Subject: Hand-pulled ceiling hoist for one bicycle

Hello,

We sell storage goods to households with small garages. Customers want to keep a bicycle under the ceiling, upright and out of the way, and bring it down alone. Please design a rope hoist for this, sold as a kit. We expect to sell 60,000 a year.

It lifts one bicycle of up to 20 kg by the saddle and handlebar, without marking either. Bars are 22 to 32 mm thick and stems up to 45 mm wide. The distance from saddle to bar differs from one bicycle to the next. One and a half times the load must leave nothing bent. The pull on the rope should stay under 100 N. Ceilings go up to 3.5 m, and the hoist must reach down to 0.9 m above the floor. Raised, the saddle and bar should be within 400 mm of the ceiling.

People will let go of the rope. The bicycle must then stop by itself within 200 mm and stay there. We also want a second hold that the user makes by hand at the wall, where the spare rope is stowed.

Customers fix it with ordinary 5 x 50 mm wood screws, either to a board 100 mm wide or through 12 mm of ceiling lining into a single joist 45 mm wide. Garages are damp and unheated, and nobody will oil it.

The box may be 350 mm long at most, and the kit may weigh 2.5 kg with its rope.

Our works cost must stay under 9 euros, packed. It will be made by a stamping works with its own coating line. They do no welding, and assembly has to be bench work with hand tools and a small riveting press.

Regards,
Purchasing, home storage

## Design

**What the rope has to do**

The load is 20 kg, or 196 N. In a 3.5 m garage the hooks must come 2.6 m below the ceiling. The hard case is a dropped rope, because the falling bicycle loads the lock far above the steady pull.

| Layout | At 20 kg (196 N) | Result |
|---|---|---|
| One fall to each end, both hauled together | 196 N | over 100 N |
| Spreader bar on two falls | 98 N, or 119 N after two sheaves that lose 10% each | over 100 N; the bar does not fit the box |
| Two travelling blocks on one rope, four falls | 49 N before losses | chosen |

At 20 kg, shared evenly between saddle and bar, each fall carries 196 / 4 = 49 N. If all five sheaves lose 10%, the hand then pulls at most 49 x 1.1^5 = 79 N. Plain nylon bores are therefore enough, and the cost limit rules out 300,000 ball bearings a year. The price of one rope is that nothing makes the two blocks rise together, so the user levels the bicycle by hand. Evenly loaded, the front block rises first, as fewer sheaves brake it. Whether one person can manage that above reach isn't shown; trials must settle it before release, or the blocks need a link that keeps them level.

**Two brackets instead of a beam**

A beam from saddle to handlebar does not fit a 350 mm box, and it fixes the distance between the hooks. Two separate plates, each 250 x 90 mm, are spaced on site.

A flat plate has no room above it for nuts and the rope's knot. In 4 mm steel it would also weigh 0.71 kg, against about 0.35 kg for a 1.8 mm hat section. Two flat plates would bring the kit to about 2.8 kg. The hat is 9.5 mm deep. A dish gives the knot 9.7 mm of height.

One hole pattern serves both ends. Four corner holes suit the board. Two holes on the centre line suit a single joist, where the screw still enters the wood by some 28 mm. Lips beside these two holes end 0.5 mm below the ceiling, so a tightened screw cannot pull the web up further. At 1.5 times the load on a single joist, I estimate 195 MPa at the reliefs of the front plate's lips, where soft DC01 may yield at 140. The plates are therefore of S355MC, which bears 355 MPa but takes more press force.

**Holding a rope that is let go**

| Lock | Result |
|---|---|
| Wall cleat alone | does nothing when the rope is dropped |
| Ratchet on the last sheave | at a friction of 0.25, half a turn needs 22 N in the tail to hold 49 N; a free tail has almost none, so the rope slips |
| Spring jaw on a fixed anvil | holds, but has to be opened from the floor at every lowering |
| Jaw on a swinging lever | chosen; the direction of the tail sets it |

The tail runs between the lever's anvil and the jaw's shoe. A light spring keeps the shoe on the rope. A taut tail holds the lever down. When the tail is let go, the rope runs back and draws the lever up. Ramps on the housing then hold back the jaw's fingers, and the shoe is driven into the rope. The load does the gripping: I estimate about 300 N of pinch from a 49 N pull.

Led back under the bracket, the tail swings the lever to its lower stop, where two lifters open the jaw. The empty hooks need this: a block of some 0.36 kg puts only 1.8 N in each fall, less than the shoe's estimated drag of 3 N.

The jaw is 20 mm wide outside, like the housing, so its fingers meet the edges of the housing's cheeks. The lever, 15.2 mm wide, fits inside both. The jaw reaches the end of its slot with 1.1 mm left at the anvil, which limits the pinch in a snatch.

At 300 N, acting 4 mm off the middle of its 10 x 2 mm strip, the shoe bends with 1,200 / 6.7 = 180 MPa, and the rope's drag adds to that. I put the total at about 250 MPa, too much for mild steel. A snatch may bring 1,900 N. The jaw is therefore hardened.

**Blocks and hooks**

All four pulley housings are alike. The cheeks leave 1 mm beside the rims, so a 4 mm rope cannot slip in. Each yoke is clamped to its screw, whose shoulder turns in the housing. The hooks stand 65 mm apart, with 50 mm clear between their sleeves for the stem. Inside the sleeve the cradle has a radius of 18.5 mm, enough for a 32 mm bar.

The yoke's legs are set back, which leaves the seat 8 to 12 mm off the sheave's centre. At 210 mm below the axle, that is a lean of 2 to 3 degrees. A hook carries 49 N at 26 mm: 1,274 N mm, which in 3 mm sheet would be 98 MPa across its rivet hole. A snatch, at 1,900 / 300 = 6.3 times that, would bring 620 MPa, too much for it. Hooks and yokes are therefore of 5 mm S355MC, which brings the hook to 620 x 9 / 25 = 223 MPa, against a yield of 355.

The same snatch brings 1,580 MPa to the jaw's shoe, which is too much as well. On a single joist it brings 195 / 1.5 x 6.3 = 819 MPa to the front plate's reliefs, past even S355MC. The jaw's slot must end sooner, to spare both: the plate bears 355 / 130 = 2.7 times the steady load, or some 800 N of pinch. Drop tests must find a gap that stays below this and still holds a worn, wet rope, and the stop gets longer.

**Pieces for a stamping works without welding**

| Piece | Material | Process and what it asks |
|---|---|---|
| Ceiling plate (2) | S355MC, 1.8 mm | progressive die, tumbled, powder coated; reliefs at the lips |
| Pulley housing (4), lock housing (1) | DC01, 2 mm | progressive die, powder coated; play in the axle holes for bend scatter and coat |
| Lock lever | S355MC, 2 mm | progressive die, tumbled, powder coated; only bent faces on the rope |
| Lock jaw | C45, 2 mm | formed annealed, drilled, hardened, tempered, powder coated; bend radii of 3 mm or more |
| Yoke (2), hook (4) | S355MC, 5 mm | progressive die, powder coated; the rivet holes are narrower than the sheet is thick, so they are drilled; the yoke's bolt hole is drilled after bending |
| Cleat | S235, 4 mm | pierced and bent in a progressive die, coated; holes clear of the bends |
| Hook sleeve (4) | TPE | moulded over the coated hook; notches where the mould holds it |
| Sheave (5) | PA6 | injection moulded, two slides for the groove; draft and even walls |
| Axle rivet (7) | C10C | cold headed, zinc plated; a shoulder keeps the cheeks apart |
| Shoulder screw (3), swivel screw (2) | C10C | headed, thread rolled, zinc plated; one head and shoulder, two lengths |
| Jaw spring | stainless 301, 0.6 mm | wound with two straight legs |

Bought: 15 m of 4 mm polypropylene braid, M5 flange nuts and nylon-insert nuts, and 4 mm hook rivets.

**Putting it together**

1. Coat the steel pieces and mould the sleeves onto the hooks.
2. Screw the housings to the plates, each on its peg. Add the three fixed sheaves and set their rivets.
3. Slide the jaw into the lever, add the spring and rivet them. Rivet the lever into the lock housing.
4. Rivet two hooks to each yoke. Screw the yokes under their housings, then add sheaves and rivets.
5. On site, knot the rope through the rear plate, fix plates and cleat, reeve the rope with the lock last, and try it under load.

**Check against the brief**

| Target | Verdict |
|---|---|
| 20 kg, nothing bent at 1.5 times | to be tested; on a single joist I estimate 195 MPa at the front plate's reliefs, against a yield of 355, or up to 195 x 65 / 49 = 259 MPa with two thirds of the weight on the front block |
| Pull under 100 N | to be tested; by calculation 79 N, or about 85 N with the lock's drag and the falls spread near the top, but a bicycle with two thirds of its weight on one end could need 65 x 1.1^5 = 105 N; the instructions must therefore put that end on the front block, where only two sheaves count: 65 x 1.1^2 = 79 N, or again about 85 N with drag and spread |
| Down to 0.9 m under a 3.5 m ceiling | met; the hooks reach 2.87 + 0.21 = 3.08 m below the ceiling, and 2.6 m is needed |
| Raised within 400 mm | met with the axles 190 mm down, as 190 + 210 = 400 mm; the falls then lean less than 15 degrees |
| Stops within 200 mm | missed until the jaw's slot is set, as a snatch overloads the shoe and, on a single joist, the front plate; estimate 15 to 135 mm at 20 kg with the present slot, and more once it ends sooner; polypropylene creeps, so a long hang must show that the bicycle stays there |
| Second hold, rope stowed | met by the cleat; about 11 m makes some 22 turns, and 49 N at the tip of a horn brings 49 x 68 / 48 = 69 MPa, against 235 |
| Bars 22 to 32 mm, stem 45 mm | met; the cradle's 18.5 mm radius takes a bar's 16, and the stem has 50 mm |
| No marks on saddle or bar | soft sleeves on the hooks; to be tested |
| Distance from saddle to bar differs | met; the plates are spaced on site to suit the bicycle |
| Board or single joist | board met, with (100 - 75) / 2 = 12.5 mm from screw to edge; single joist missed until the jaw's slot spares the front plate |
| Damp, no oil | missed until the lock housing gets zinc under its coat; the rest has coats, zinc, a stainless spring and nylon bores, to be tested |
| Box 350 mm | met; the longest piece is the 297 mm cleat |
| 2.5 kg | estimate 2.1 kg; to be weighed |
| 9 euros | not costed, which must be done before release; served by one plate for both ends, four like housings, one axle rivet for seven places, and plain bores |
| No welding; assembly with hand tools and a small press | met; five screws and eleven rivets join the kit |

Weak spots that need a change:
- The jaw's fingers wear the coat off the ramps, and the edges bed in. Bare steel rusts in a damp garage, so the lock housing must get zinc under its coat, and a worn lock must be tried damp.
Weak spots that need a proof:
- On a rope with high friction the lock may catch unasked while a bicycle is lowered with the tail plumb. Leading the tail back is the remedy, and the instructions must say so. But that also opens the jaw, and a bicycle let go then may fall unless the jaw's spring lays the shoe back in time. Through the lifters its 8 N mm turn the freed lever up with about 8 x 10.2 / 6.9 = 12 N mm, against less than 3 from the lever's weight; drops with the tail led back must prove it before release.

Still to be done; the model that follows has neither the shorter slot nor the lock housing's zinc:
1. Set the slot, and drop a full load from a single joist, with the tail plumb and led back. The front plate must stay straight. Release waits for this.
2. Try the plate's lips and dish in S355MC. Release waits for this too.
3. Put zinc under the lock housing's coat, and try a worn lock damp.
4. Try whether one person can level the bicycle above reach, and cost the kit. Release waits for both.

design.py (build123d, millimetres) builds the pieces and their assembly, and ends with product, the parts list, where each made piece names the folder of its shop programs. Its other words: bodies: what moves as one, the first standing still; joins: how the copies of a body hold; joints: a tree, each at 0 in the pose drawn; holds_by: the pair that keeps a setting, or hand, or load; flexible: thin and springy; stops: copies that meet at the end of a range; followers: pushed along until they touch; springs: their two ends; cables: drawn only; order: each copy with the way it comes from, and how far; show: about six seconds of the product at work; stands: false if it is held, hung or bolted down; mounted: what a wall, door or bench holds; set: formed after fitting; pushed: stays until it is moved on; carries: the load of its use; yearly: how many are made in a year; spec: the ratings, loads, sizes and flows of such a product.

FILE: design.py
"""Ceiling hoist for one bicycle: a four-fall rope tackle with two hook blocks, a rope lock and a wall cleat."""

from math import asin, atan2, cos, degrees, hypot, radians, sin, tan

from build123d import *


SPAN, CLEAT_AT, CLEAT_DROP = 770, 925, 892
REAR_BLOCK, FRONT_BLOCK = (-69, 341), (780, 228)  # x and drop of the travelling axles
HIGHEST, STROKE = 70, 2800  # the drop of an axle at which the falls spread too wide to haul on, and its travel on 15 m of rope
ROPE_D, RATED_N = 4, 196

# Ceiling plate; one hole pattern serves both ends
PLATE_L, PLATE_W, PLATE_DEEP, CHANNEL_W = 250, 90, 9.5, 56
PLATE_T, PLATE_R, PLATE_CORNER = 1.8, 1.6, 2
REAR_AT, FRONT_AT, LOCK_AT, KNOT_AT = 6, -42, 88, -93
KNOT_HOLE, DISH_D, DISH_H = 5.5, 10, 2  # the knot lies in a dish, with 9.7 of room
SCREW_HOLE, SCREW_GRID = 5.5, (210, 75)  # for 5 x 50 wood screws into a board across the joists
JOIST_SCREWS = (-70.5, 46)  # for two screws along one joist, which draw the flanges tight
LIP_L, LIP_GAP, LIP_H = 12, 22, 7.2  # a lip is bent up on each side of those screws, and stops the web at the ceiling
WINDOW_W, RELIEF = 41, 3  # over the two openings that the lips leave, and the slot that frees each
PEG_AT, PEG_D, PEG_H, PEG_HOLE = 18, 4, 1, 4.4  # half sheared beside each screw; they keep the housings in line

# Pulley housing
HOUSING_W, HOUSING_H, HOUSING_OUT, AXLE_DROP = 46, 68, 20, 47
HOUSING_T, HOUSING_R, CHEEK_R = 2, 1.6, 22

# Sheave
SHEAVE_D, SHEAVE_W, ROOT_D, GROOVE_R, FLANK = 39, 14, 30, 3, 30
HUB_D, HUB_W, SHEAVE_WALL, DRAFT = 11.5, 15, 2.6, 1.5
SHEAVE_BORE, BORE_DRAFT = 6.25, 0.5  # narrowest in the middle, where two core pins meet

# Axle rivet, with a shoulder
AXLE_D, AXLE_TAIL, AXLE_HEAD, HEAD_H = 6, 5, 9.5, 2
DIMPLE_D, DIMPLE_H = 2.5, 0.8
TAIL_WALL, CLINCH_H, CLINCH_OVER = 0.75, 1, 1.2
PLAY = 0.3  # of a rivet in its hole

# Lock housing; places are measured from its axle
LOCK_W, LOCK_AXLE_DROP, SLANT_FROM, SLANT_R = 50, 26, 14, 12
PIVOT, EAR_R = (-1, -37), 7.5
# the teeth for the jaw's fingers, from the pivot
TOOTH_R, COLLAR = 1.2, 5.3
RAMP, LIFTER = [(8.5, 5.5, 3), (12.7, -0.2, TOOTH_R), (COLLAR, 0.5, 1)], [(-0.5, -COLLAR, 1), (-1.5, -12.5, TOOTH_R)]
SLOT_W, SLOT_TOP = 2.5, 32
GUIDE_FROM, GUIDE_L, GUIDE_ANGLE, GUIDE_R = 39, 10, 18, 1.5

# A light spring keeps the jaw's shoe on the rope, so a rope that is let go draws the lever up. There the ramps hold back the jaw's
# fingers, and the shoe pinches the rope to half its thickness with about six times its pull. A haul frees it, and a taut tail holds
# the lever down. Led back under the bracket, the tail lays the fingers on the lifters, and the empty hooks come down too

# Lock lever, a U whose web is the anvil; places are measured from the pivot, through the jaw's rivet
LEVER_ANGLE, LEVER_L, JAW_AT = -48, 40, 18
LEVER_OUT, LEVER_T, LEVER_R = 15.2, 2, 2
BELLY, HEEL, WAIST, CHIN_W, CHIN_H = 9, 6.5, 11.5, 10, 14
ANVIL_TILT, ANVIL_AT, ANVIL_FROM, ANVIL_TO = 22, 20, 2, 11  # from the jaw's rivet
FLARE_ANGLE, FLARE_L = 60, 4  # at both ends of the anvil, for the rope
BOSS_R, JAW_OPEN, JAW_SHUT = 6.5, -14, 30.3  # the slot for the jaw's bridge: its wall round the rivet, and its two stops

# Lock jaw, a U as wide and thick as the housings, hardened so that it bears the pinch of a catch; places are measured from its rivet, along its bridge
JAW_ANGLE, JAW_DROP, JAW_BACK, JAW_FRONT, JAW_BOSS = 48, 11, 1, 10, 5.4
FINGER = [(-1.2, JAW_BOSS, 1), (-1.2, 9, 6), (-3.6, 11.6, TOOTH_R), (-8.3, 7.8, TOOTH_R), (-5.2, 3.5, 2)]  # its R6 flank bears on the ramp
SHOE_AT, SHOE_L, SHOE_ANGLE, JAW_R = 17.8, 12.5, 100, 3  # the rope meets only its bent face
TOE_L, TOE_ANGLE, TOE_R = 6, 45, 8

# Jaw spring, round the jaw's rivet; it presses with 8 N mm
SPRING_D, SPRING_WIRE, COILS, COIL_PITCH, PRELOAD = 7.2, 0.6, 12, 0.7, 105
LONG_LEG, SHORT_LEG = 19, 11  # on the lever's pivot, and on the back of the bridge

# Strip of yoke and hook
STRIP_W, STRIP_T, END_R, TIP_R = 13, 5, 6, 4

# Yoke; depths are measured from its tab
HOOK_SPAN, SET_BACK, FORK_LEAN = 65, 17, 10
SHOULDER, CROTCH, KNEE, ANKLE, RIVET_DROP = 10.5, 24.5, 43, 93, 103
YOKE_HOLE, YOKE_HOLE_AT = 6, 17.5
NECK_AT, NECK_R = 11, 3  # the neck stands beside the nut, not under it
TAB_W, TAB_BACK, SWIVEL_PLAY = 15, 7.5, 0.4  # the play is set by the screw's shoulder, and on a shim at the hook rivets

# Hook; depths are measured from its rivet
HOOK_RIVET_D, HOOK_RIVET_HEAD, HOOK_RIVET_H = 4, 7, 2.4
HOOK_DROP, HOOK_R, SEAT = 63, 22, 4  # cradles handlebars of 22 to 32
RISE_ANGLE, RISE, LIP_R, LIP = 28, 5, 10, 5
SLEEVE_FROM, SLEEVE_T, SLEEVE_EDGE = 37, 1, 1.5
SADDLE_L, SADDLE_IN = 2, 2.5  # notches, where the mould holds the hook by its edges

# Cleat
CLEAT_L, CLEAT_H, CLEAT_W, CLEAT_T, HORN_ANGLE, CLEAT_R = 297, 40, 18, 4, 34, 6
CLEAT_SCREWS = 150  # close to the horns, which take the rope's pull

# Shoulder screw, M5; its shoulder centres a housing under the plate, or is the pin on which a yoke swivels
BOLT_D, BOLT_PITCH, BOLT_L, BOLT_HEAD, BOLT_H, BOLT_KEY, KEY_DEEP = 5, 0.8, 11, 11, 3, 3, 2.5
JOURNAL_D, JOURNAL_L, RUN_OUT = 7, HOUSING_T + SWIVEL_PLAY, 1.2
SWIVEL_L = 14.5  # the swivel's screw is longer, and stands two pitches and more out of its nut's insert
BOLT_HOLE = 5.3  # in the yoke, ISO 273 fine

# Bought M5 nuts: DIN 985 with a nylon insert, DIN 6923 with a flange
NUT_AF, NUT_HEX, NUT_H = 8, 3.5, 5
FLANGE_D, FLANGE_T, FLANGE_NUT_H = 11.8, 1, 5

LOW, HIGH = (Align.CENTER, Align.CENTER, Align.MIN), (Align.CENTER, Align.CENTER, Align.MAX)


def step(point, length, angle):
    """The point that lies length further on, at angle degrees."""
    return point[0] + length * cos(radians(angle)), point[1] + length * sin(radians(angle))


def both_sides(half):
    """Corners that lie to the right of x = 0, led by their mirror image."""
    return [(-c[0], *c[1:]) for c in half[::-1] if c[0]] + half


def rounded(corners):
    """A face through corners (x, y) or (x, y, radius)."""
    with BuildSketch(mode=Mode.PRIVATE) as face:
        with BuildLine():
            Polyline([c[:2] for c in corners], close=True)
        make_face()
        for x, y, radius in (c for c in corners if len(c) == 3):
            fillet(face.vertices().sort_by_distance((x, y, 0))[0], radius)
    return face.sketch


def folded(corners, thickness):
    """The section of a sheet whose middle runs through corners; each inner one is (x, y, inside radius)."""
    ways = [atan2(b[1] - a[1], b[0] - a[0]) for a, b in zip(corners, corners[1:])]
    sides = {1: [], -1: []}
    for corner, come, go in zip(corners, ways[:1] + ways, ways + ways[-1:]):
        turn = atan2(sin(go - come), cos(go - come))
        for side, points in sides.items():
            point = step(corner, side * thickness / 2 / cos(turn / 2), degrees(come + turn / 2) + 90)
            points.append((*point, corner[2] + thickness * (side * turn < 0)) if turn else point)
    return rounded(sides[-1] + sides[1][::-1])


def channel(width, height, thickness, radius):
    """The section of a U that hangs under y = 0."""
    x = (width - thickness) / 2
    return folded(both_sides([(x, -thickness / 2, radius), (x, -height)]), thickness)


# the middle of the plate's sheet, from the web out to the edge of one flange
HAT = [((CHANNEL_W - PLATE_T) / 2, PLATE_T / 2 - PLATE_DEEP, PLATE_R), ((CHANNEL_W - PLATE_T) / 2, -PLATE_T / 2, PLATE_R), (PLATE_W / 2, -PLATE_T / 2)]
BOLTS_AT = (FRONT_AT, REAR_AT, LOCK_AT)
LIP_ROOT = LIP_GAP / 2 - PLATE_R  # where a lip's bend begins


def make_plate():
    with BuildPart() as plate:
        with BuildSketch(Plane.YZ):
            add(folded(both_sides(HAT), PLATE_T))
        extrude(amount=PLATE_L / 2, both=True)
        fillet(plate.edges().filter_by(Axis.Z).group_by(lambda e: abs(e.center().Y))[-1], PLATE_CORNER)
        for sunk, mode in ((0, Mode.ADD), (PLATE_T, Mode.SUBTRACT)):  # each form stands out on one face and is hollow on the other
            with Locations((KNOT_AT, 0, sunk - PLATE_DEEP)):
                Cone(DISH_D / 2, DISH_D / 2 + DISH_H, DISH_H, align=HIGH, mode=mode)
            with Locations(*[(x + PEG_AT, 0, sunk - PLATE_DEEP) for x in BOLTS_AT]):
                Cylinder(PEG_D / 2, PEG_H, align=HIGH, mode=mode)
        with BuildSketch(), Locations(*[(x, 0) for x in JOIST_SCREWS]):
            RectangleRounded(LIP_L + 2 * RELIEF, WINDOW_W, RELIEF / 2)
            Rectangle(LIP_L + 2 * RELIEF, 2 * LIP_ROOT, mode=Mode.SUBTRACT)
            with GridLocations(LIP_L + RELIEF, 2 * LIP_ROOT, 2, 2):
                Circle(RELIEF / 2)
        extrude(amount=-PLATE_DEEP, mode=Mode.SUBTRACT)
        with BuildSketch(*[Plane.YZ.offset(x) for x in JOIST_SCREWS]), Locations((0, -PLATE_DEEP)):
            add(channel(LIP_GAP + 2 * PLATE_T, PLATE_T + LIP_H, PLATE_T, PLATE_R), rotation=180)
        extrude(amount=LIP_L / 2, both=True)
        fillet(plate.edges().filter_by(Axis.Y).group_by(Axis.Z)[-2], RELIEF / 2)  # the lips' corners
        with GridLocations(*SCREW_GRID, 2, 2):
            Hole(SCREW_HOLE / 2)
        for places, d in ((JOIST_SCREWS, SCREW_HOLE), (BOLTS_AT, JOURNAL_D + PLAY), ([KNOT_AT], KNOT_HOLE)):
            with Locations(*[(x, 0) for x in places]):
                Hole(d / 2)
    return plate.part


BASE_HOLES = [(0, JOURNAL_D + PLAY), (PEG_AT, PEG_HOLE)]


def make_housing():
    with BuildPart() as housing:
        with BuildSketch(Plane.YZ):
            add(channel(HOUSING_OUT, HOUSING_H, HOUSING_T, HOUSING_R))
        extrude(amount=HOUSING_W / 2, both=True)
        with BuildSketch(Plane.XZ):
            RectangleRounded(HOUSING_W, 2 * HOUSING_H, CHEEK_R)
        extrude(amount=HOUSING_OUT, both=True, mode=Mode.INTERSECT)
        for rivet, way in ((AXLE_D, 1), (AXLE_TAIL, -1)):  # shank in the near cheek, tail in the far one
            with BuildSketch(Plane.XZ), Locations((0, -AXLE_DROP)):
                Circle((rivet + PLAY) / 2)
            extrude(amount=way * HOUSING_OUT, mode=Mode.SUBTRACT)
        for x, d in BASE_HOLES:
            with Locations((x, 0)):
                Hole(d / 2, HOUSING_T)
    return housing.part


SLOT_X = PIVOT[0] - EAR_R - SLOT_W / 2
# a cheek's edge, down the slant and round the pivot
LOCK_CHEEK = [(LOCK_W / 2, -SLANT_FROM, SLANT_R), *[(PIVOT[0] + x, PIVOT[1] + z, r) for x, z, r in (*RAMP, (COLLAR, -COLLAR, 4), *LIFTER, (-EAR_R, -EAR_R, 4))]]
CHEEK_Y = (HOUSING_OUT - HOUSING_T) / 2
# the middle of the sheet, from the base down one guide; the guides lean in and stop the open lever
GUIDE = [(CHEEK_Y, LOCK_AXLE_DROP - HOUSING_T / 2, HOUSING_R), (CHEEK_Y, -GUIDE_FROM, HOUSING_R), step((CHEEK_Y, -GUIDE_FROM), GUIDE_L, -90 - GUIDE_ANGLE)]


def make_lock_housing():
    with BuildPart() as housing:
        with BuildSketch(Plane.YZ), Locations((0, LOCK_AXLE_DROP)):
            add(channel(HOUSING_OUT, LOCK_AXLE_DROP + GUIDE_FROM + GUIDE_L, HOUSING_T, HOUSING_R))
        extrude(amount=LOCK_W / 2, both=True)
        with BuildSketch(Plane.XZ):
            add(rounded([(SLOT_X, LOCK_AXLE_DROP), (LOCK_W / 2, LOCK_AXLE_DROP), *LOCK_CHEEK, (SLOT_X + SLOT_W / 2, -SLOT_TOP), (SLOT_X, -SLOT_TOP)]))
        extrude(amount=HOUSING_OUT, both=True, mode=Mode.INTERSECT)
        with BuildSketch(Plane.YZ.offset(SLOT_X)):
            add(folded(both_sides(GUIDE), HOUSING_T))
        extrude(amount=-LOCK_W / 2 - SLOT_X)
        with BuildSketch(Plane.XZ), Locations((SLOT_X, -SLOT_TOP - GUIDE_FROM / 2)):
            SlotOverall(GUIDE_FROM, SLOT_W, rotation=90)
        extrude(amount=HOUSING_OUT, both=True, mode=Mode.SUBTRACT)
        fillet([e for e in housing.edges() if abs(e.length - HOUSING_T) < 1e-6 and e.center().X < SLOT_X and e.center().Z < -GUIDE_FROM - GUIDE_L / 2], GUIDE_R)
        for rivet, way in ((AXLE_D, 1), (AXLE_TAIL, -1)):
            with BuildSketch(Plane.XZ), Locations((0, 0), PIVOT):
                Circle((rivet + PLAY) / 2)
            extrude(amount=way * HOUSING_OUT, mode=Mode.SUBTRACT)
        for x, d in BASE_HOLES:
            with Locations((x, 0, LOCK_AXLE_DROP)):
                Hole(d / 2, HOUSING_T)
    return housing.part


def on_lever(x, z, *radius):
    """A place on the lever, in the lever's own axes: from the jaw's rivet, x along the anvil and z toward it."""
    return *step(step((0, 0), x - JAW_AT, ANVIL_TILT), z, ANVIL_TILT + 90), *radius


def on_jaw(turn, x, z, radius):
    """A place on the jaw when it has turned so far, in the lever's own axes."""
    return *step(step((0, 0), x, JAW_ANGLE + ANVIL_TILT + turn), z, JAW_ANGLE + ANVIL_TILT + turn + 90), radius


# a side of the lever: from the anvil round the pivot, into the slot, past the stops of the shut and the open jaw, and back
SLOT = [on_jaw(0, -JAW_FRONT / 2, -BOSS_R, 3), on_jaw(0, BOSS_R * tan(radians(JAW_SHUT / 2)), -BOSS_R, BOSS_R), on_jaw(JAW_SHUT, JAW_FRONT, -BOSS_R, TOOTH_R),
        on_jaw(JAW_SHUT, JAW_FRONT, -JAW_DROP - 2, 1.5), on_jaw(JAW_OPEN, JAW_FRONT + 2.5, -JAW_DROP, 1.5), on_jaw(JAW_OPEN, JAW_FRONT / 2, -JAW_DROP, 1.5)]
LEVER_SIDE = [(ANVIL_FROM, ANVIL_AT - LEVER_R - 1, 1), on_lever(JAW_AT, WAIST, 8), on_lever(-HEEL, HEEL, HEEL - 0.5), on_lever(-HEEL, -BELLY, HEEL), *SLOT,
              on_lever(LEVER_L - CHIN_W, -BELLY, 1.5), on_lever(LEVER_L, -BELLY, 3), on_lever(LEVER_L, CHIN_H - BELLY, 3), (ANVIL_TO, ANVIL_AT - LEVER_R - 1, 1)]
FLARE_W, FLARE_IN = LEVER_OUT - 2 * (LEVER_T + LEVER_R), (LEVER_R + LEVER_T / 2) * tan(radians(FLARE_ANGLE / 2))
ANVIL_ENDS = [(ANVIL_FROM - FLARE_IN, ANVIL_AT + LEVER_T / 2, LEVER_R), (ANVIL_TO + FLARE_IN, ANVIL_AT + LEVER_T / 2, LEVER_R)]
ANVIL = [step(ANVIL_ENDS[0], FLARE_L, 180 - FLARE_ANGLE), *ANVIL_ENDS, step(ANVIL_ENDS[1], FLARE_L, FLARE_ANGLE)]


def make_lever():
    top = ANVIL_AT + LEVER_T
    with BuildPart() as lever:
        with BuildSketch(Plane.YZ), Locations((0, top)):
            add(channel(LEVER_OUT, top + LEVER_L, LEVER_T, LEVER_R))
        extrude(amount=LEVER_L, both=True)
        with BuildSketch(Plane.XZ):
            add(rounded([(ANVIL_FROM, top), *LEVER_SIDE, (ANVIL_TO, top)]))
            with Locations((0, 0), on_lever(0, 0)):
                Circle((AXLE_D + PLAY) / 2, mode=Mode.SUBTRACT)
        extrude(amount=LEVER_OUT, both=True, mode=Mode.INTERSECT)
        with BuildSketch(Plane.XZ):
            add(folded(ANVIL, LEVER_T))
        extrude(amount=FLARE_W / 2, both=True)
    return lever.part


# an ear of the jaw, from the bridge round the rivet and the finger, and back
JAW_FOOT, SHOE_W = HOUSING_T + JAW_R + 0.5 - JAW_DROP, HOUSING_OUT - 2 * (HOUSING_T + JAW_R)
JAW_EAR = [(JAW_FRONT, JAW_FOOT, 2), (JAW_FRONT / 2, JAW_BOSS, 5), *FINGER, (-5.6, -4.2, 4.5), (JAW_BACK, JAW_FOOT, TOOTH_R)]
# the middle of the sheet, along the bridge and round the shoe to its toe
SHOE_HEEL = (SHOE_AT, HOUSING_T / 2 - JAW_DROP, JAW_R)
SHOE_TOE = (*step(SHOE_HEEL, SHOE_L, SHOE_ANGLE), TOE_R)
SHOE = [(JAW_BACK, SHOE_HEEL[1]), SHOE_HEEL, SHOE_TOE, step(SHOE_TOE, TOE_L, SHOE_ANGLE + TOE_ANGLE)]


def make_jaw():
    with BuildPart() as jaw:
        with BuildSketch(Plane.YZ), Locations((0, -JAW_DROP)):
            add(channel(HOUSING_OUT, JAW_DROP + JAW_AT, HOUSING_T, JAW_R), rotation=180)
        extrude(amount=JAW_AT, both=True)
        with BuildSketch(Plane.XZ):
            add(rounded([(JAW_FRONT, -JAW_DROP), *JAW_EAR, (JAW_BACK, -JAW_DROP)]))
            with Locations((JAW_FRONT, -JAW_DROP)):
                Rectangle(HOUSING_T, JAW_R, align=(Align.MIN, Align.MIN))
        extrude(amount=HOUSING_OUT, both=True, mode=Mode.INTERSECT)
        with BuildSketch(), Locations((JAW_FRONT + SHOE_W / 2, 0)), GridLocations(0, 2 * SHOE_W, 1, 2):  # the shoe's root is rounded on both sides
            RectangleRounded(SHOE_W, SHOE_W, HOUSING_T / 2)
        extrude(amount=-JAW_DROP, mode=Mode.SUBTRACT)
        with BuildSketch(Plane.XZ):
            add(folded(SHOE, HOUSING_T))
        extrude(amount=SHOE_W / 2, both=True)
        for rivet, way in ((AXLE_D, 1), (AXLE_TAIL, -1)):
            with BuildSketch(Plane.XZ):
                Circle((rivet + PLAY) / 2)
            extrude(amount=way * HOUSING_OUT, mode=Mode.SUBTRACT)
    return jaw.part


# the spring's wire, in the jaw's axes: it comes in past the pivot, winds clockwise, and leaves past the bridge
WIRE_IN = degrees(asin((SPRING_D + AXLE_D + SPRING_WIRE) / 2 / JAW_AT)) - JAW_ANGLE
WIRE_OUT = degrees(atan2(HOUSING_T - JAW_DROP, JAW_BACK) - asin((SPRING_D + SPRING_WIRE) / 2 / hypot(JAW_DROP - HOUSING_T, JAW_BACK)))
WOUND = 360 * COILS + WIRE_IN - WIRE_OUT
COIL_L = COIL_PITCH * WOUND / 360
LEGS = [(WIRE_IN, -COIL_L / 2, -LONG_LEG), (WIRE_OUT, COIL_L / 2, SHORT_LEG)]  # heading, y, and length from the coil


def on_leg(heading, y, length):
    x, z = step(step((0, 0), SPRING_D / 2, heading + 90), length, heading)
    return x, y, z


def make_spring():
    with BuildPart() as spring:  # the coils as a plain ring
        with BuildSketch(Plane.XZ):
            Circle((SPRING_D + SPRING_WIRE) / 2 + 0.01)
            Circle((SPRING_D - SPRING_WIRE) / 2 - 0.01, mode=Mode.SUBTRACT)
        extrude(amount=(COIL_L + SPRING_WIRE) / 2 + 0.01, both=True)
        for heading, y, length in LEGS:
            with BuildSketch(Plane(on_leg(heading, y, 0), z_dir=(cos(radians(heading)), 0, sin(radians(heading))))):
                Circle(SPRING_WIRE / 2)
            extrude(amount=length)
    return spring.part


GROOVE_APEX = ROOT_D / 2 + GROOVE_R - GROOVE_R / sin(radians(FLANK))
MOUTH = (SHEAVE_D / 2 - GROOVE_APEX) * tan(radians(FLANK))  # half the groove's width at the rim

def make_sheave():
    rim, under, web, lean = SHEAVE_D / 2, ROOT_D / 2 - SHEAVE_WALL, SHEAVE_WALL / 2, tan(radians(DRAFT))
    half = [(rim, MOUTH), (rim - lean * (SHEAVE_W / 2 - MOUTH), SHEAVE_W / 2, 0.5), (rim - SHEAVE_WALL, SHEAVE_W / 2, 0.5), (under, 2 * web, 2), (under - lean * web, web, 0.5),
            (HUB_D / 2 + lean * HUB_W / 2, web, 1), (HUB_D / 2, HUB_W / 2, 0.5), (SHEAVE_BORE / 2 + tan(radians(BORE_DRAFT)) * HUB_W / 2, HUB_W / 2)]
    with BuildPart() as sheave:
        with BuildSketch(Plane.XZ):
            add(rounded([(GROOVE_APEX, 0, GROOVE_R), *half, (SHEAVE_BORE / 2, 0), *[(c[0], -c[1], *c[2:]) for c in half[::-1]]]))
        revolve(axis=Axis.Z)
    return sheave.part


def make_axle_rivet():
    """As set: the head stands on z = 0, and the hollow tail is rolled over the far cheek, against the shoulder."""
    rim, tail, shoulder, grip = (AXLE_HEAD / 2, HEAD_H / 4), AXLE_TAIL / 2, HOUSING_T - HOUSING_OUT, HOUSING_OUT
    bore, lip = tail - TAIL_WALL, tail + CLINCH_OVER
    with BuildPart() as rivet:
        with BuildSketch(Plane.XZ):
            with BuildLine():
                Polyline(rim, (AXLE_HEAD / 2, 0), (AXLE_D / 2, 0), (AXLE_D / 2, shoulder), (tail, shoulder), (tail, -grip), (lip, -grip))
                ThreePointArc((lip, -grip), ((lip + bore) / 2, -grip - CLINCH_H), (bore, -grip))
                Polyline((bore, -grip), (0, bore / 2 - grip), (0, HEAD_H))
                TangentArc((0, HEAD_H), rim, tangent=(1, 0))
            make_face()
        revolve(axis=Axis.Z)
        with Locations((0, 0, HEAD_H)):
            Hole(DIMPLE_D / 2, DIMPLE_H)
    return rivet.part

def down(depth):
    """How far a depth lies down the fork's leaning face."""
    return (depth - STRIP_T / 2) / cos(radians(FORK_LEAN))


# the middle of the yoke's sheet, from the side: tab, neck, knee, ankle, toe
YOKE_PATH = [(-TAB_BACK, -STRIP_T / 2), (NECK_AT, -STRIP_T / 2, NECK_R), (*step((NECK_AT, -STRIP_T / 2), down(KNEE), -90 - FORK_LEAN), STRIP_T),
             (-SET_BACK - STRIP_T / 2, -ANKLE, STRIP_T), (-SET_BACK - STRIP_T / 2, -RIVET_DROP - STRIP_W / 2)]
LEG_OUT, LEG_IN = (HOOK_SPAN + STRIP_W) / 2, (HOOK_SPAN - STRIP_W) / 2
# the edges of one arm of the fork, on its face
FORK_OUT, FORK_IN = [(TAB_W / 2, down(SHOULDER), 2), (LEG_OUT, down(KNEE - 2), 4)], [(LEG_IN, down(KNEE - 2), 2), (0, down(CROTCH), 3)]


def make_yoke():
    toe, lean = RIVET_DROP + STRIP_W, radians(FORK_LEAN)
    with BuildPart() as yoke:
        with BuildSketch(Plane.XZ):
            add(folded(YOKE_PATH, STRIP_T))
        extrude(amount=LEG_OUT, both=True)
        with BuildSketch(Plane((NECK_AT, 0, -STRIP_T / 2), (0, 1, 0), (-cos(lean), 0, sin(lean)))):
            add(rounded(both_sides([(TAB_W / 2, -TAB_W), *FORK_OUT, (LEG_OUT, toe), (LEG_IN, toe), *FORK_IN])))
            with Locations((0, down(YOKE_HOLE_AT))):
                Circle(YOKE_HOLE / 2, mode=Mode.SUBTRACT)
        extrude(amount=HOOK_SPAN, both=True, mode=Mode.INTERSECT)
        fillet(yoke.edges().filter_by(Axis.X).group_by(Axis.Z)[0], END_R)
        fillet(yoke.edges().filter_by(Axis.Z).filter_by_position(Axis.X, -TAB_BACK - 0.1, 0.1 - TAB_BACK), STRIP_T)
        Hole(BOLT_HOLE / 2, STRIP_T)
        with BuildSketch(Plane.YZ), Locations((0, -RIVET_DROP)), GridLocations(HOOK_SPAN, 0, 2, 1):
            Circle((HOOK_RIVET_D + PLAY) / 2)
        extrude(amount=-HOOK_SPAN, mode=Mode.SUBTRACT)
    return yoke.part


def hook_path(top, grow=0):
    """The middle of the hook from the side, from z = top to its tip; grow thickens it on all sides."""
    half, inside = tan(radians(RISE_ANGLE / 2)), STRIP_T / 2 + grow
    heel = (STRIP_T / 2, -HOOK_DROP)
    toe = step(heel, HOOK_R + SEAT + HOOK_R * half, 0)
    crest = step(toe, (HOOK_R + LIP_R) * half + RISE, RISE_ANGLE)
    return [(STRIP_T / 2, top), (*heel, HOOK_R - inside), (*toe, HOOK_R - inside), (*crest, LIP_R - inside), step(crest, LIP_R * half + LIP + grow, 0)]


def make_hook():
    with BuildPart() as hook:
        with BuildSketch(Plane.XZ):
            add(folded(hook_path(STRIP_W / 2), STRIP_T))
        extrude(amount=STRIP_W / 2, both=True)
        fillet(hook.edges().filter_by(Axis.X).group_by(Axis.Z)[-1], END_R)
        fillet(hook.edges().filter_by(Axis.Z).group_by(Axis.X)[-1], TIP_R)
        with Locations(Plane.YZ.offset(STRIP_T)):
            Hole((HOOK_RIVET_D + PLAY) / 2, STRIP_T)
    return hook.part


def make_sleeve():
    with BuildPart() as sleeve:
        with BuildSketch(Plane.XZ):
            add(folded(hook_path(-SLEEVE_FROM, SLEEVE_T), STRIP_T + 2 * SLEEVE_T))
        extrude(amount=STRIP_W / 2 + SLEEVE_T, both=True)
        fillet(sleeve.edges().filter_by(Axis.Z).group_by(Axis.X)[-1], TIP_R + SLEEVE_T)
        fillet(sleeve.edges().filter_by(Axis.Z).group_by(Axis.Z)[-1], SLEEVE_EDGE)  # runs on round the whole rim
        add(make_hook(), mode=Mode.SUBTRACT)
        _, heel, _, crest, _ = hook_path(0)
        for (x, z), slope in ((step(heel, hypot(HOOK_R, HOOK_R) - HOOK_R, 45), -45), (step(crest, -RISE, RISE_ANGLE), RISE_ANGLE)):
            with Locations(Pos(x, 0, z) * Rot(0, -slope, 0)), GridLocations(0, STRIP_W + 2 * SLEEVE_T, 1, 2):
                Box(SADDLE_L, 2 * SADDLE_IN, 2 * STRIP_T, mode=Mode.SUBTRACT)
    return sleeve.part


HORN = (CLEAT_H - CLEAT_T / 2) / sin(radians(HORN_ANGLE))
HORN_ROOT = (CLEAT_L / 2 - HORN * cos(radians(HORN_ANGLE)) - CLEAT_T / 2 * sin(radians(HORN_ANGLE)), CLEAT_T / 2, CLEAT_R)
HORN_PATH = [HORN_ROOT, step(HORN_ROOT, HORN, HORN_ANGLE)]


def make_cleat():
    with BuildPart() as cleat:
        with BuildSketch(Plane.XZ):
            add(folded(both_sides(HORN_PATH), CLEAT_T))
        extrude(amount=CLEAT_W / 2, both=True)
        fillet(cleat.edges().filter_by(lambda e: abs(e.length - CLEAT_T) < 1e-6), TIP_R)
        with GridLocations(CLEAT_SCREWS, 0, 2, 1):
            Hole(SCREW_HOLE / 2)
    return cleat.part


BLANK_D, THREAD_FROM = BOLT_D - 0.65 * BOLT_PITCH, -JOURNAL_L - RUN_OUT  # of the rolled thread
# half the screw, from the middle of its head down to where the shoulder ends
BOLT_TOP = [(0, BOLT_H), (BOLT_HEAD / 2 - 1, BOLT_H), (BOLT_HEAD / 2, BOLT_H - 1), (BOLT_HEAD / 2, 0), (JOURNAL_D / 2, 0), (JOURNAL_D / 2, -JOURNAL_L), (BLANK_D / 2, -JOURNAL_L)]


def make_screw(length=BOLT_L):
    with BuildPart() as screw:
        with BuildSketch(Plane.XZ):
            add(rounded([(0, -length), (BOLT_D / 2, -length), (BOLT_D / 2, THREAD_FROM), (BLANK_D / 2, THREAD_FROM), *BOLT_TOP[::-1]]))
        revolve(axis=Axis.Z)
        with BuildSketch(Plane.XY.offset(BOLT_H)):
            RegularPolygon(BOLT_KEY / 2, 6, major_radius=False)
        extrude(amount=-KEY_DEEP, mode=Mode.SUBTRACT)
    return screw.part


def make_swivel_screw():
    return make_screw(SWIVEL_L)


def make_nut():
    with BuildPart() as nut:
        with BuildSketch():
            RegularPolygon(NUT_AF / 2, 6, major_radius=False, rotation=30)
        extrude(amount=NUT_HEX)
        Cylinder(NUT_AF / 2 - 0.25, NUT_H, align=LOW)
        fillet(nut.edges().sort_by(Axis.Z)[-1], 0.6)
        Hole(BOLT_D / 2)
    return nut.part


def make_flange_nut():
    with BuildPart() as nut:  # the teeth under the flange, which lock it, are left off
        with BuildSketch():
            RegularPolygon(NUT_AF / 2, 6, major_radius=False)
        extrude(amount=FLANGE_NUT_H)
        Cylinder(FLANGE_D / 2, FLANGE_T, align=LOW)
        with Locations((0, 0, FLANGE_T)):
            Cone(FLANGE_D / 2, NUT_AF / 2, 0.8, align=LOW)
        Hole(BOLT_D / 2)
    return nut.part


HOOK_GRIP = 2 * STRIP_T + SWIVEL_PLAY  # set with play, so that the hook swings


def make_hook_rivet():
    with BuildPart() as rivet:
        with BuildSketch(Plane.XZ):
            with BuildLine():
                half = Polyline((0, HOOK_RIVET_H), (0, -HOOK_GRIP / 2), (HOOK_RIVET_D / 2, -HOOK_GRIP / 2), (HOOK_RIVET_D / 2, 0), (HOOK_RIVET_HEAD / 2, 0))
                TangentArc(half @ 0, half @ 1, tangent=(1, 0))
            make_face()
        revolve(axis=Axis.Z)
        mirror(about=Plane.XY.offset(-HOOK_GRIP / 2))
    return rivet.part


def make_knot():
    with BuildPart() as knot:  # the rope's stopper knot, as a plain bead
        Cylinder(1.5 * ROPE_D, 2.3 * ROPE_D, align=LOW)
        fillet(knot.edges().filter_by(GeomType.CIRCLE), 0.6 * ROPE_D)
    return knot.part


# Places in the product
CEILING = CLEAT_DROP + CLEAT_L / 2
UNDER = CEILING - PLATE_DEEP
FIXED, BLOCKS = ["rear", "front", "lock"], ["rear block", "front block"]
AXLES = {  # in the order in which the rope meets them
    "rear block": (REAR_BLOCK[0], CEILING - REAR_BLOCK[1]), "rear": (REAR_AT, UNDER - AXLE_DROP), "front": (SPAN + FRONT_AT, UNDER - AXLE_DROP),
    "front block": (FRONT_BLOCK[0], CEILING - FRONT_BLOCK[1]), "lock": (SPAN + LOCK_AT, UNDER - LOCK_AXLE_DROP)}
AXLE_AT = {name: Pos(x, 0, z) for name, (x, z) in AXLES.items()}
BASE_AT = [Pos(AXLES[name][0], 0, UNDER) for name in FIXED]
BLOCK_AT = [AXLE_AT[name] * Pos(0, 0, -AXLE_DROP) for name in BLOCKS]
YOKE_AT = [block * Pos(0, 0, -SWIVEL_PLAY) * Rot(0, 0, turn) for block, turn in zip(BLOCK_AT, (0, 180))]
HOOK_AT = [yoke * Pos(SWIVEL_PLAY - SET_BACK, side * HOOK_SPAN / 2, -RIVET_DROP) for yoke in YOKE_AT for side in (-1, 1)]
PIVOT_AT = AXLE_AT["lock"] * Pos(PIVOT[0], 0, PIVOT[1]) * Rot(0, -LEVER_ANGLE, 0)
PIN_AT = PIVOT_AT * Pos(JAW_AT, 0, 0)
LEVER_AT, BRIDGE_AT = PIN_AT * Rot(0, ANVIL_TILT, 0), PIN_AT * Rot(0, -JAW_ANGLE, 0)
KNOT = (KNOT_AT, 0, UNDER + PLATE_T - DISH_H)
ACROSS, FLIP = Rot(90, 0, 0), Rot(180, 0, 0)
UP, DOWN, NEAR = [0, 0, 1], [0, 0, -1], [0, -1, 0]

if __name__ == "__main__":
    plate, housing, sheave, axle, yoke, swivel_screw = make_plate(), make_housing(), make_sheave(), make_axle_rivet(), make_yoke(), make_swivel_screw()
    hook, sleeve, hook_rivet, screw, nut, flange_nut = make_hook(), make_sleeve(), make_hook_rivet(), make_screw(), make_nut(), make_flange_nut()
    assembly = Compound(children=[
        *[Pos(x, 0, CEILING) * plate for x in (0, SPAN)],  # Ceiling plate
        *[at * housing for at in BASE_AT[:2]],  # Pulley housing
        *[at * Rot(0, 180, 0) * housing for at in BLOCK_AT],  # Pulley housing
        AXLE_AT["lock"] * make_lock_housing(),  # Lock housing-1
        *[AXLE_AT[name] * ACROSS * sheave for name in FIXED + BLOCKS],  # Sheave
        *[at * ACROSS * Pos(0, 0, HOUSING_OUT / 2) * axle for at in [AXLE_AT[name] for name in FIXED + BLOCKS] + [PIVOT_AT, PIN_AT]],  # Axle rivet
        LEVER_AT * make_lever(),  # Lock lever-1
        BRIDGE_AT * make_jaw(),  # Lock jaw-1
        BRIDGE_AT * make_spring(),  # Jaw spring-1
        *[at * Pos(0, 0, -HOUSING_T) * FLIP * screw for at in BASE_AT],  # Shoulder screw
        *[at * Pos(0, 0, HOUSING_T) * swivel_screw for at in BLOCK_AT],  # Swivel screw
        *[at * Pos(0, 0, PLATE_T) * flange_nut for at in BASE_AT],  # Flange nut
        *[at * Pos(0, 0, -STRIP_T) * FLIP * nut for at in YOKE_AT],  # Lock nut
        *[at * yoke for at in YOKE_AT],  # Yoke
        *[at * hook for at in HOOK_AT],  # Hook
        *[at * sleeve for at in HOOK_AT],  # Hook sleeve
        *[at * Pos(STRIP_T, 0, 0) * Rot(0, 90, 0) * hook_rivet for at in HOOK_AT],  # Hook rivet
        Pos(KNOT) * make_knot(),  # Rope knot-1
        Pos(CLEAT_AT, 0, CEILING - CLEAT_DROP) * Rot(0, -90, 0) * make_cleat(),  # Cleat-1
    ])


# The rope
ROPE_R = (ROOT_D + ROPE_D) / 2
TAIL = [(906, 130), (904, 160), (915, 210), (903, 265), (918, 320), (897, 420), (900, 470), (917, 520), (900, 595), (914, 650), (900, 720)]  # slack: x, drop
LAYERS, TURNS = 3, 5
BIGHTS = [(11, -146), (15, 163), (27, -146), (23, 164)]  # loose loops of the last turns: off the wall, and from the cleat's middle


def place(at, x=0, y=0, z=0):
    return list((at * Pos(x, y, z)).position)


def on_rope(body, x, z, heading):
    return [body, [x, 0, z], [cos(radians(heading)), 0, sin(radians(heading))]]


def tackle():
    """From the knot under each block's sheave and over each fixed one, and out between jaw and anvil."""
    anvil = [("lever", place(LEVER_AT, x, 0, ANVIL_AT - ROPE_D / 2)[::2], 0) for x in (ANVIL_FROM, ANVIL_TO)]
    posts = [("frame", KNOT[::2], 0), *[(name, at, ROPE_R) if name in BLOCKS else ("frame", at, -ROPE_R) for name, at in AXLES.items()], *anvil]
    runs = [degrees(atan2(b[1] - a[1], b[0] - a[0]) - asin((rb - ra) / hypot(b[0] - a[0], b[1] - a[1]))) for (_, a, ra), (_, b, rb) in zip(posts, posts[1:])]
    return [on_rope(body, *step(centre, radius, heading - 90), heading)
            for (body, centre, radius), come, go in zip(posts, runs[:1] + runs, runs + runs[-1:]) for heading in ((come, (come + go) / 2, go) if radius else (go,))]


def hank():
    """The spare rope, wound round the cleat's horns."""
    points = []

    def through(out, y, along, way):
        points.append(["frame", [CLEAT_AT - out, y, CEILING - CLEAT_DROP + along], way])

    for layer in range(LAYERS):
        for turn in range(TURNS)[::1 if layer % 2 else -1]:
            out, side = CLEAT_T + ROPE_D * turn, CLEAT_W / 2 + ROPE_D * (layer + 0.6)
            tight = HORN_ROOT[0] + out / tan(radians(HORN_ANGLE)) + 2 * ROPE_D
            reach = tight + layer * (CLEAT_L / 2 - 4 * ROPE_D - tight) / (LAYERS - 1)
            for way in (-1, 1):
                for end in (-1, 1):
                    through(out, way * side, end * way * (reach - side), [0, 0, way])
                through(out, 0, way * reach, [0, -way, 0])
    through(out, -side, reach - side, DOWN)
    for out, reach in BIGHTS:
        way = 1 if reach > 0 else -1
        through(out, -side / 2, 0, [0, 0, way])
        through(out, -side - 3, reach - 12 * way, [0, 0, way])
        through(out, 1 - side, reach, [0, 1, 0])
        through(out, 5 - side, reach - 12 * way, [0, 0, -way])
        through(out, 1 - side, reach - 60 * way, [0, 0, -way])
    return points


ROPE = tackle() + [on_rope("frame", x, CEILING - drop, -90) for x, drop in TAIL] + hank()


def put(copy, way=None, travel=30):
    return {"put": [copy], **({"from": way, "travel": travel} if way else {})}


def pulley(n, way):
    return [put(f"Sheave-{n}", way, 50), put(f"Axle rivet-{n}", NEAR)]


def bracket(n, housing, way):
    return [put(housing, DOWN), put(f"Shoulder screw-{n}", DOWN, 80), put(f"Flange nut-{n}", UP), *pulley(n, way)]


def block(n, front):
    hooks = [put(copy, [front, 0, 0]) for k in (2 * n - 1, 2 * n) for copy in (f"@hook {k}", f"Hook rivet-{k}")]
    swivel = [put(f"Lock nut-{n}", [-front, 0, 0]), put(f"Pulley housing-{n + 2}", UP), put(f"Swivel screw-{n}", UP, 80)]
    return [put(f"Yoke-{n}"), *hooks, *swivel, *pulley(n + 3, UP)]


def thread(start, end, male=False):
    return [{"male": male, "d": BOLT_D, "pitch": BOLT_PITCH, "from": [0, 0, start], "to": [0, 0, end]}]


def hoist(drop):
    """Both blocks level at that drop, and the sheaves turned by the rope that has passed them."""
    rear, front = drop - REAR_BLOCK[1], drop - FRONT_BLOCK[1]
    passed = {"rear block": -rear, "rear": 2 * rear, "front": 2 * rear, "front block": -2 * rear - front, "lock": 2 * rear + 2 * front}
    return {"rear block drop": rear, "front block drop": front, **{f"{name} sheave": round(degrees(rope / ROPE_R)) for name, rope in passed.items()}}


SOFT, MILD, WIRE, SPRINGY = "steel DC01", "mild steel S235", "cold-heading steel C10C", "stainless spring steel 301"
STRONG, CARBON = "structural steel S355", "steel C45"
BLACK, ZINC, BRAID = "#262626 paint", "zinc steel", "#2e1c1c plastic"
LEVER_RANGE, JAW_RANGE, SWING = [-49.3, 46.1], [JAW_OPEN, 29.7], [-115.4, 115.4]
RIVETED = ["Pulley housing-1", "Pulley housing-2", "Lock housing-1", "Pulley housing-3", "Pulley housing-4", "Lock housing-1", "Lock jaw-1"]

product = {
    "name": "Ceiling hoist for a bicycle",
    "yearly": 60000,
    "pieces": {
        "Ceiling plate": {"folder": "plate", "material": STRONG, "finish": BLACK},
        "Pulley housing": {"folder": "housing", "material": SOFT, "finish": BLACK},
        "Lock housing": {"folder": "lock_housing", "material": SOFT, "finish": BLACK},
        "Lock lever": {"folder": "lever", "material": STRONG, "finish": BLACK},
        "Lock jaw": {"folder": "jaw", "material": CARBON, "finish": BLACK},
        "Yoke": {"folder": "yoke", "material": STRONG, "finish": BLACK},
        "Hook": {"folder": "hook", "material": STRONG, "finish": BLACK},
        "Hook sleeve": {"folder": "sleeve", "material": "TPE", "finish": "#4f4f4f plastic"},
        "Cleat": {"folder": "cleat", "material": MILD, "finish": "#595a55 paint"},
        "Sheave": {"folder": "sheave", "material": "PA6", "finish": "black plastic"},
        "Axle rivet": {"folder": "axle_rivet", "material": WIRE, "finish": ZINC, "set": True},
        "Shoulder screw": {"folder": "screw", "material": WIRE, "finish": ZINC, "threads": thread(THREAD_FROM, -BOLT_L, male=True)},
        "Swivel screw": {"folder": "swivel_screw", "material": WIRE, "finish": ZINC, "threads": thread(THREAD_FROM, -SWIVEL_L, male=True)},
        "Jaw spring": {"folder": "spring", "material": SPRINGY, "finish": "stainless steel", "flexible": True},
        "Hook rivet": {"bought": f"RIVET {HOOK_RIVET_D}x{HOOK_GRIP:g}", "finish": ZINC},
        "Flange nut": {"bought": "serrated flange nut M5, class 8, zinc plated, DIN 6923", "material": "steel, class 8", "finish": ZINC, "threads": thread(0, FLANGE_NUT_H)},
        "Lock nut": {"bought": "nylon-insert nut M5, class 8, zinc plated, DIN 985", "material": "steel, class 8", "finish": ZINC, "threads": thread(0, NUT_H)},
        "Rope knot": {"bought": "braided rope 4 mm x 15 m, with a stopper knot", "material": "PP", "finish": BRAID},
    },
    "bodies": {
        "frame": ["Ceiling plate-1", "Ceiling plate-2", "Cleat-1"],
        "lever": ["Lock lever-1"],
        "jaw": ["Lock jaw-1", "Axle rivet-7"],
        **{f"{name} sheave": [f"Sheave-{n}"] for n, name in enumerate(FIXED + BLOCKS, 1)},
        **{name: [f"Pulley housing-{n + 2}", f"Axle rivet-{n + 3}"] for n, name in enumerate(BLOCKS, 1)},
        **{f"yoke {n}": [f"Yoke-{n}", f"Swivel screw-{n}", f"Lock nut-{n}", f"Hook rivet-{2 * n - 1}", f"Hook rivet-{2 * n}"] for n in (1, 2)},
        **{f"hook {n}": [f"Hook-{n}", f"Hook sleeve-{n}"] for n in range(1, 5)},
    },
    "joins": [
        *[[f"Axle rivet-{n}", housing, "stake"] for n, housing in enumerate(RIVETED, 1)],
        *[[f"Hook sleeve-{n}", f"Hook-{n}", "overmould"] for n in range(1, 5)],
    ],
    "joints": [
        *[{"name": f"{name} drop", "type": "cord", "on": "frame", "moves": name, "at": next(a[1] for a, b in zip(ROPE, ROPE[1:]) if b[0] == name), "axis": DOWN,
           "range": [HIGHEST - drop, HIGHEST - drop + STROKE]} for name, (_, drop) in zip(BLOCKS, (REAR_BLOCK, FRONT_BLOCK))],
        *[{"name": f"{name} sheave", "type": "hinge", "on": name if name in BLOCKS else "frame", "moves": f"{name} sheave", "at": place(at), "axis": NEAR} for name, at in AXLE_AT.items()],
        # the upper ends of lever and jaw are those of the empty lock; a loaded rope stops both some 8 degrees sooner
        {"name": "lever", "type": "hinge", "on": "frame", "moves": "lever", "at": place(PIVOT_AT), "axis": NEAR, "range": LEVER_RANGE, "holds_by": "load"},
        {"name": "jaw", "type": "hinge", "on": "lever", "moves": "jaw", "at": place(PIN_AT), "axis": NEAR, "range": JAW_RANGE, "holds_by": "load"},
        *[{"name": f"swivel {n}", "type": "hinge", "on": name, "moves": f"yoke {n}", "at": place(at), "axis": UP} for n, (name, at) in enumerate(zip(BLOCKS, YOKE_AT), 1)],
        *[{"name": f"swing {n}", "type": "hinge", "on": f"yoke {(n + 1) // 2}", "moves": f"hook {n}", "at": place(at), "axis": [1, 0, 0], "range": SWING, "holds_by": "load"}
          for n, at in enumerate(HOOK_AT, 1)],
    ],
    "stops": [
        {"joint": "lever", "at": LEVER_RANGE[0], "between": ["Lock lever-1", "Lock housing-1"]},
        {"joint": "lever", "at": LEVER_RANGE[1], "between": ["Lock jaw-1", "Lock lever-1"]},  # the ramps have driven the jaw to the end of its slot
        *[{"joint": "jaw", "at": end, "between": ["Lock jaw-1", "Lock lever-1"]} for end in JAW_RANGE],
    ],
    "followers": [{"joint": "jaw", "between": ["Lock jaw-1", "Lock housing-1"], "pushed": True}],
    "springs": [{"copy": "Jaw spring-1", "from": ["lever", place(BRIDGE_AT, *on_leg(*LEGS[0]))], "to": ["jaw", place(BRIDGE_AT, *on_leg(*LEGS[1]))]}],
    "cables": [{"d": ROPE_D, "finish": BRAID, "through": ROPE}],
    "order": [
        # the sleeve is moulded in place, and the rope is knotted through the plate and reeved on site, the lock last
        *[{"group": f"hook {n}", "steps": [put(f"Hook-{n}"), put(f"Hook sleeve-{n}", DOWN)]} for n in range(1, 5)],
        {"group": "rear block", "steps": block(1, 1)},
        {"group": "front block", "steps": block(2, -1)},
        {"group": "lock", "steps": [put("Lock lever-1"), put("Lock jaw-1", [-1, 0, 0], 50), put("Jaw spring-1", [-1, 0, 0]), put("Axle rivet-7", NEAR)]},
        {"group": "front bracket", "steps": [put("Ceiling plate-2"), *bracket(2, "Pulley housing-2", DOWN), *bracket(3, "Lock housing-1", [1, 0, 0]),
                                             put("@lock", [0.7, 0, -0.7]), put("Axle rivet-6", NEAR)]},
        put("Ceiling plate-1"), *bracket(1, "Pulley housing-1", DOWN), put("Rope knot-1", UP),
        put("@front bracket", DOWN), put("Cleat-1", [-1, 0, 0]), put("@rear block", DOWN), put("@front block", DOWN),
    ],

    "show": [
        {"move": hoist(750), "seconds": 1.6},
        {"move": {"swing 1": -12, "swing 2": 12, "swing 3": 12, "swing 4": -12}, "seconds": 0.4},
        {"move": {f"swing {n}": 0 for n in range(1, 5)}, "seconds": 0.4},
        {"move": hoist(200), "seconds": 2.4},
        {"move": {"lever": LEVER_RANGE[1] - 8}, "seconds": 1.2},
    ],
    "carries": [{"on": [f"Hook sleeve-{n}" for n in range(1, 5)], "newtons": RATED_N}],
    "stands": False,
    "mounted": ["Ceiling plate-1", "Ceiling plate-2", "Cleat-1"],  # the fitter's ten wood screws are left out
    "spec": {"size": [None, PLATE_W, None], "grams": 2000, "loads": [{"joint": "lever", "newtons": RATED_N / 4}]},
}
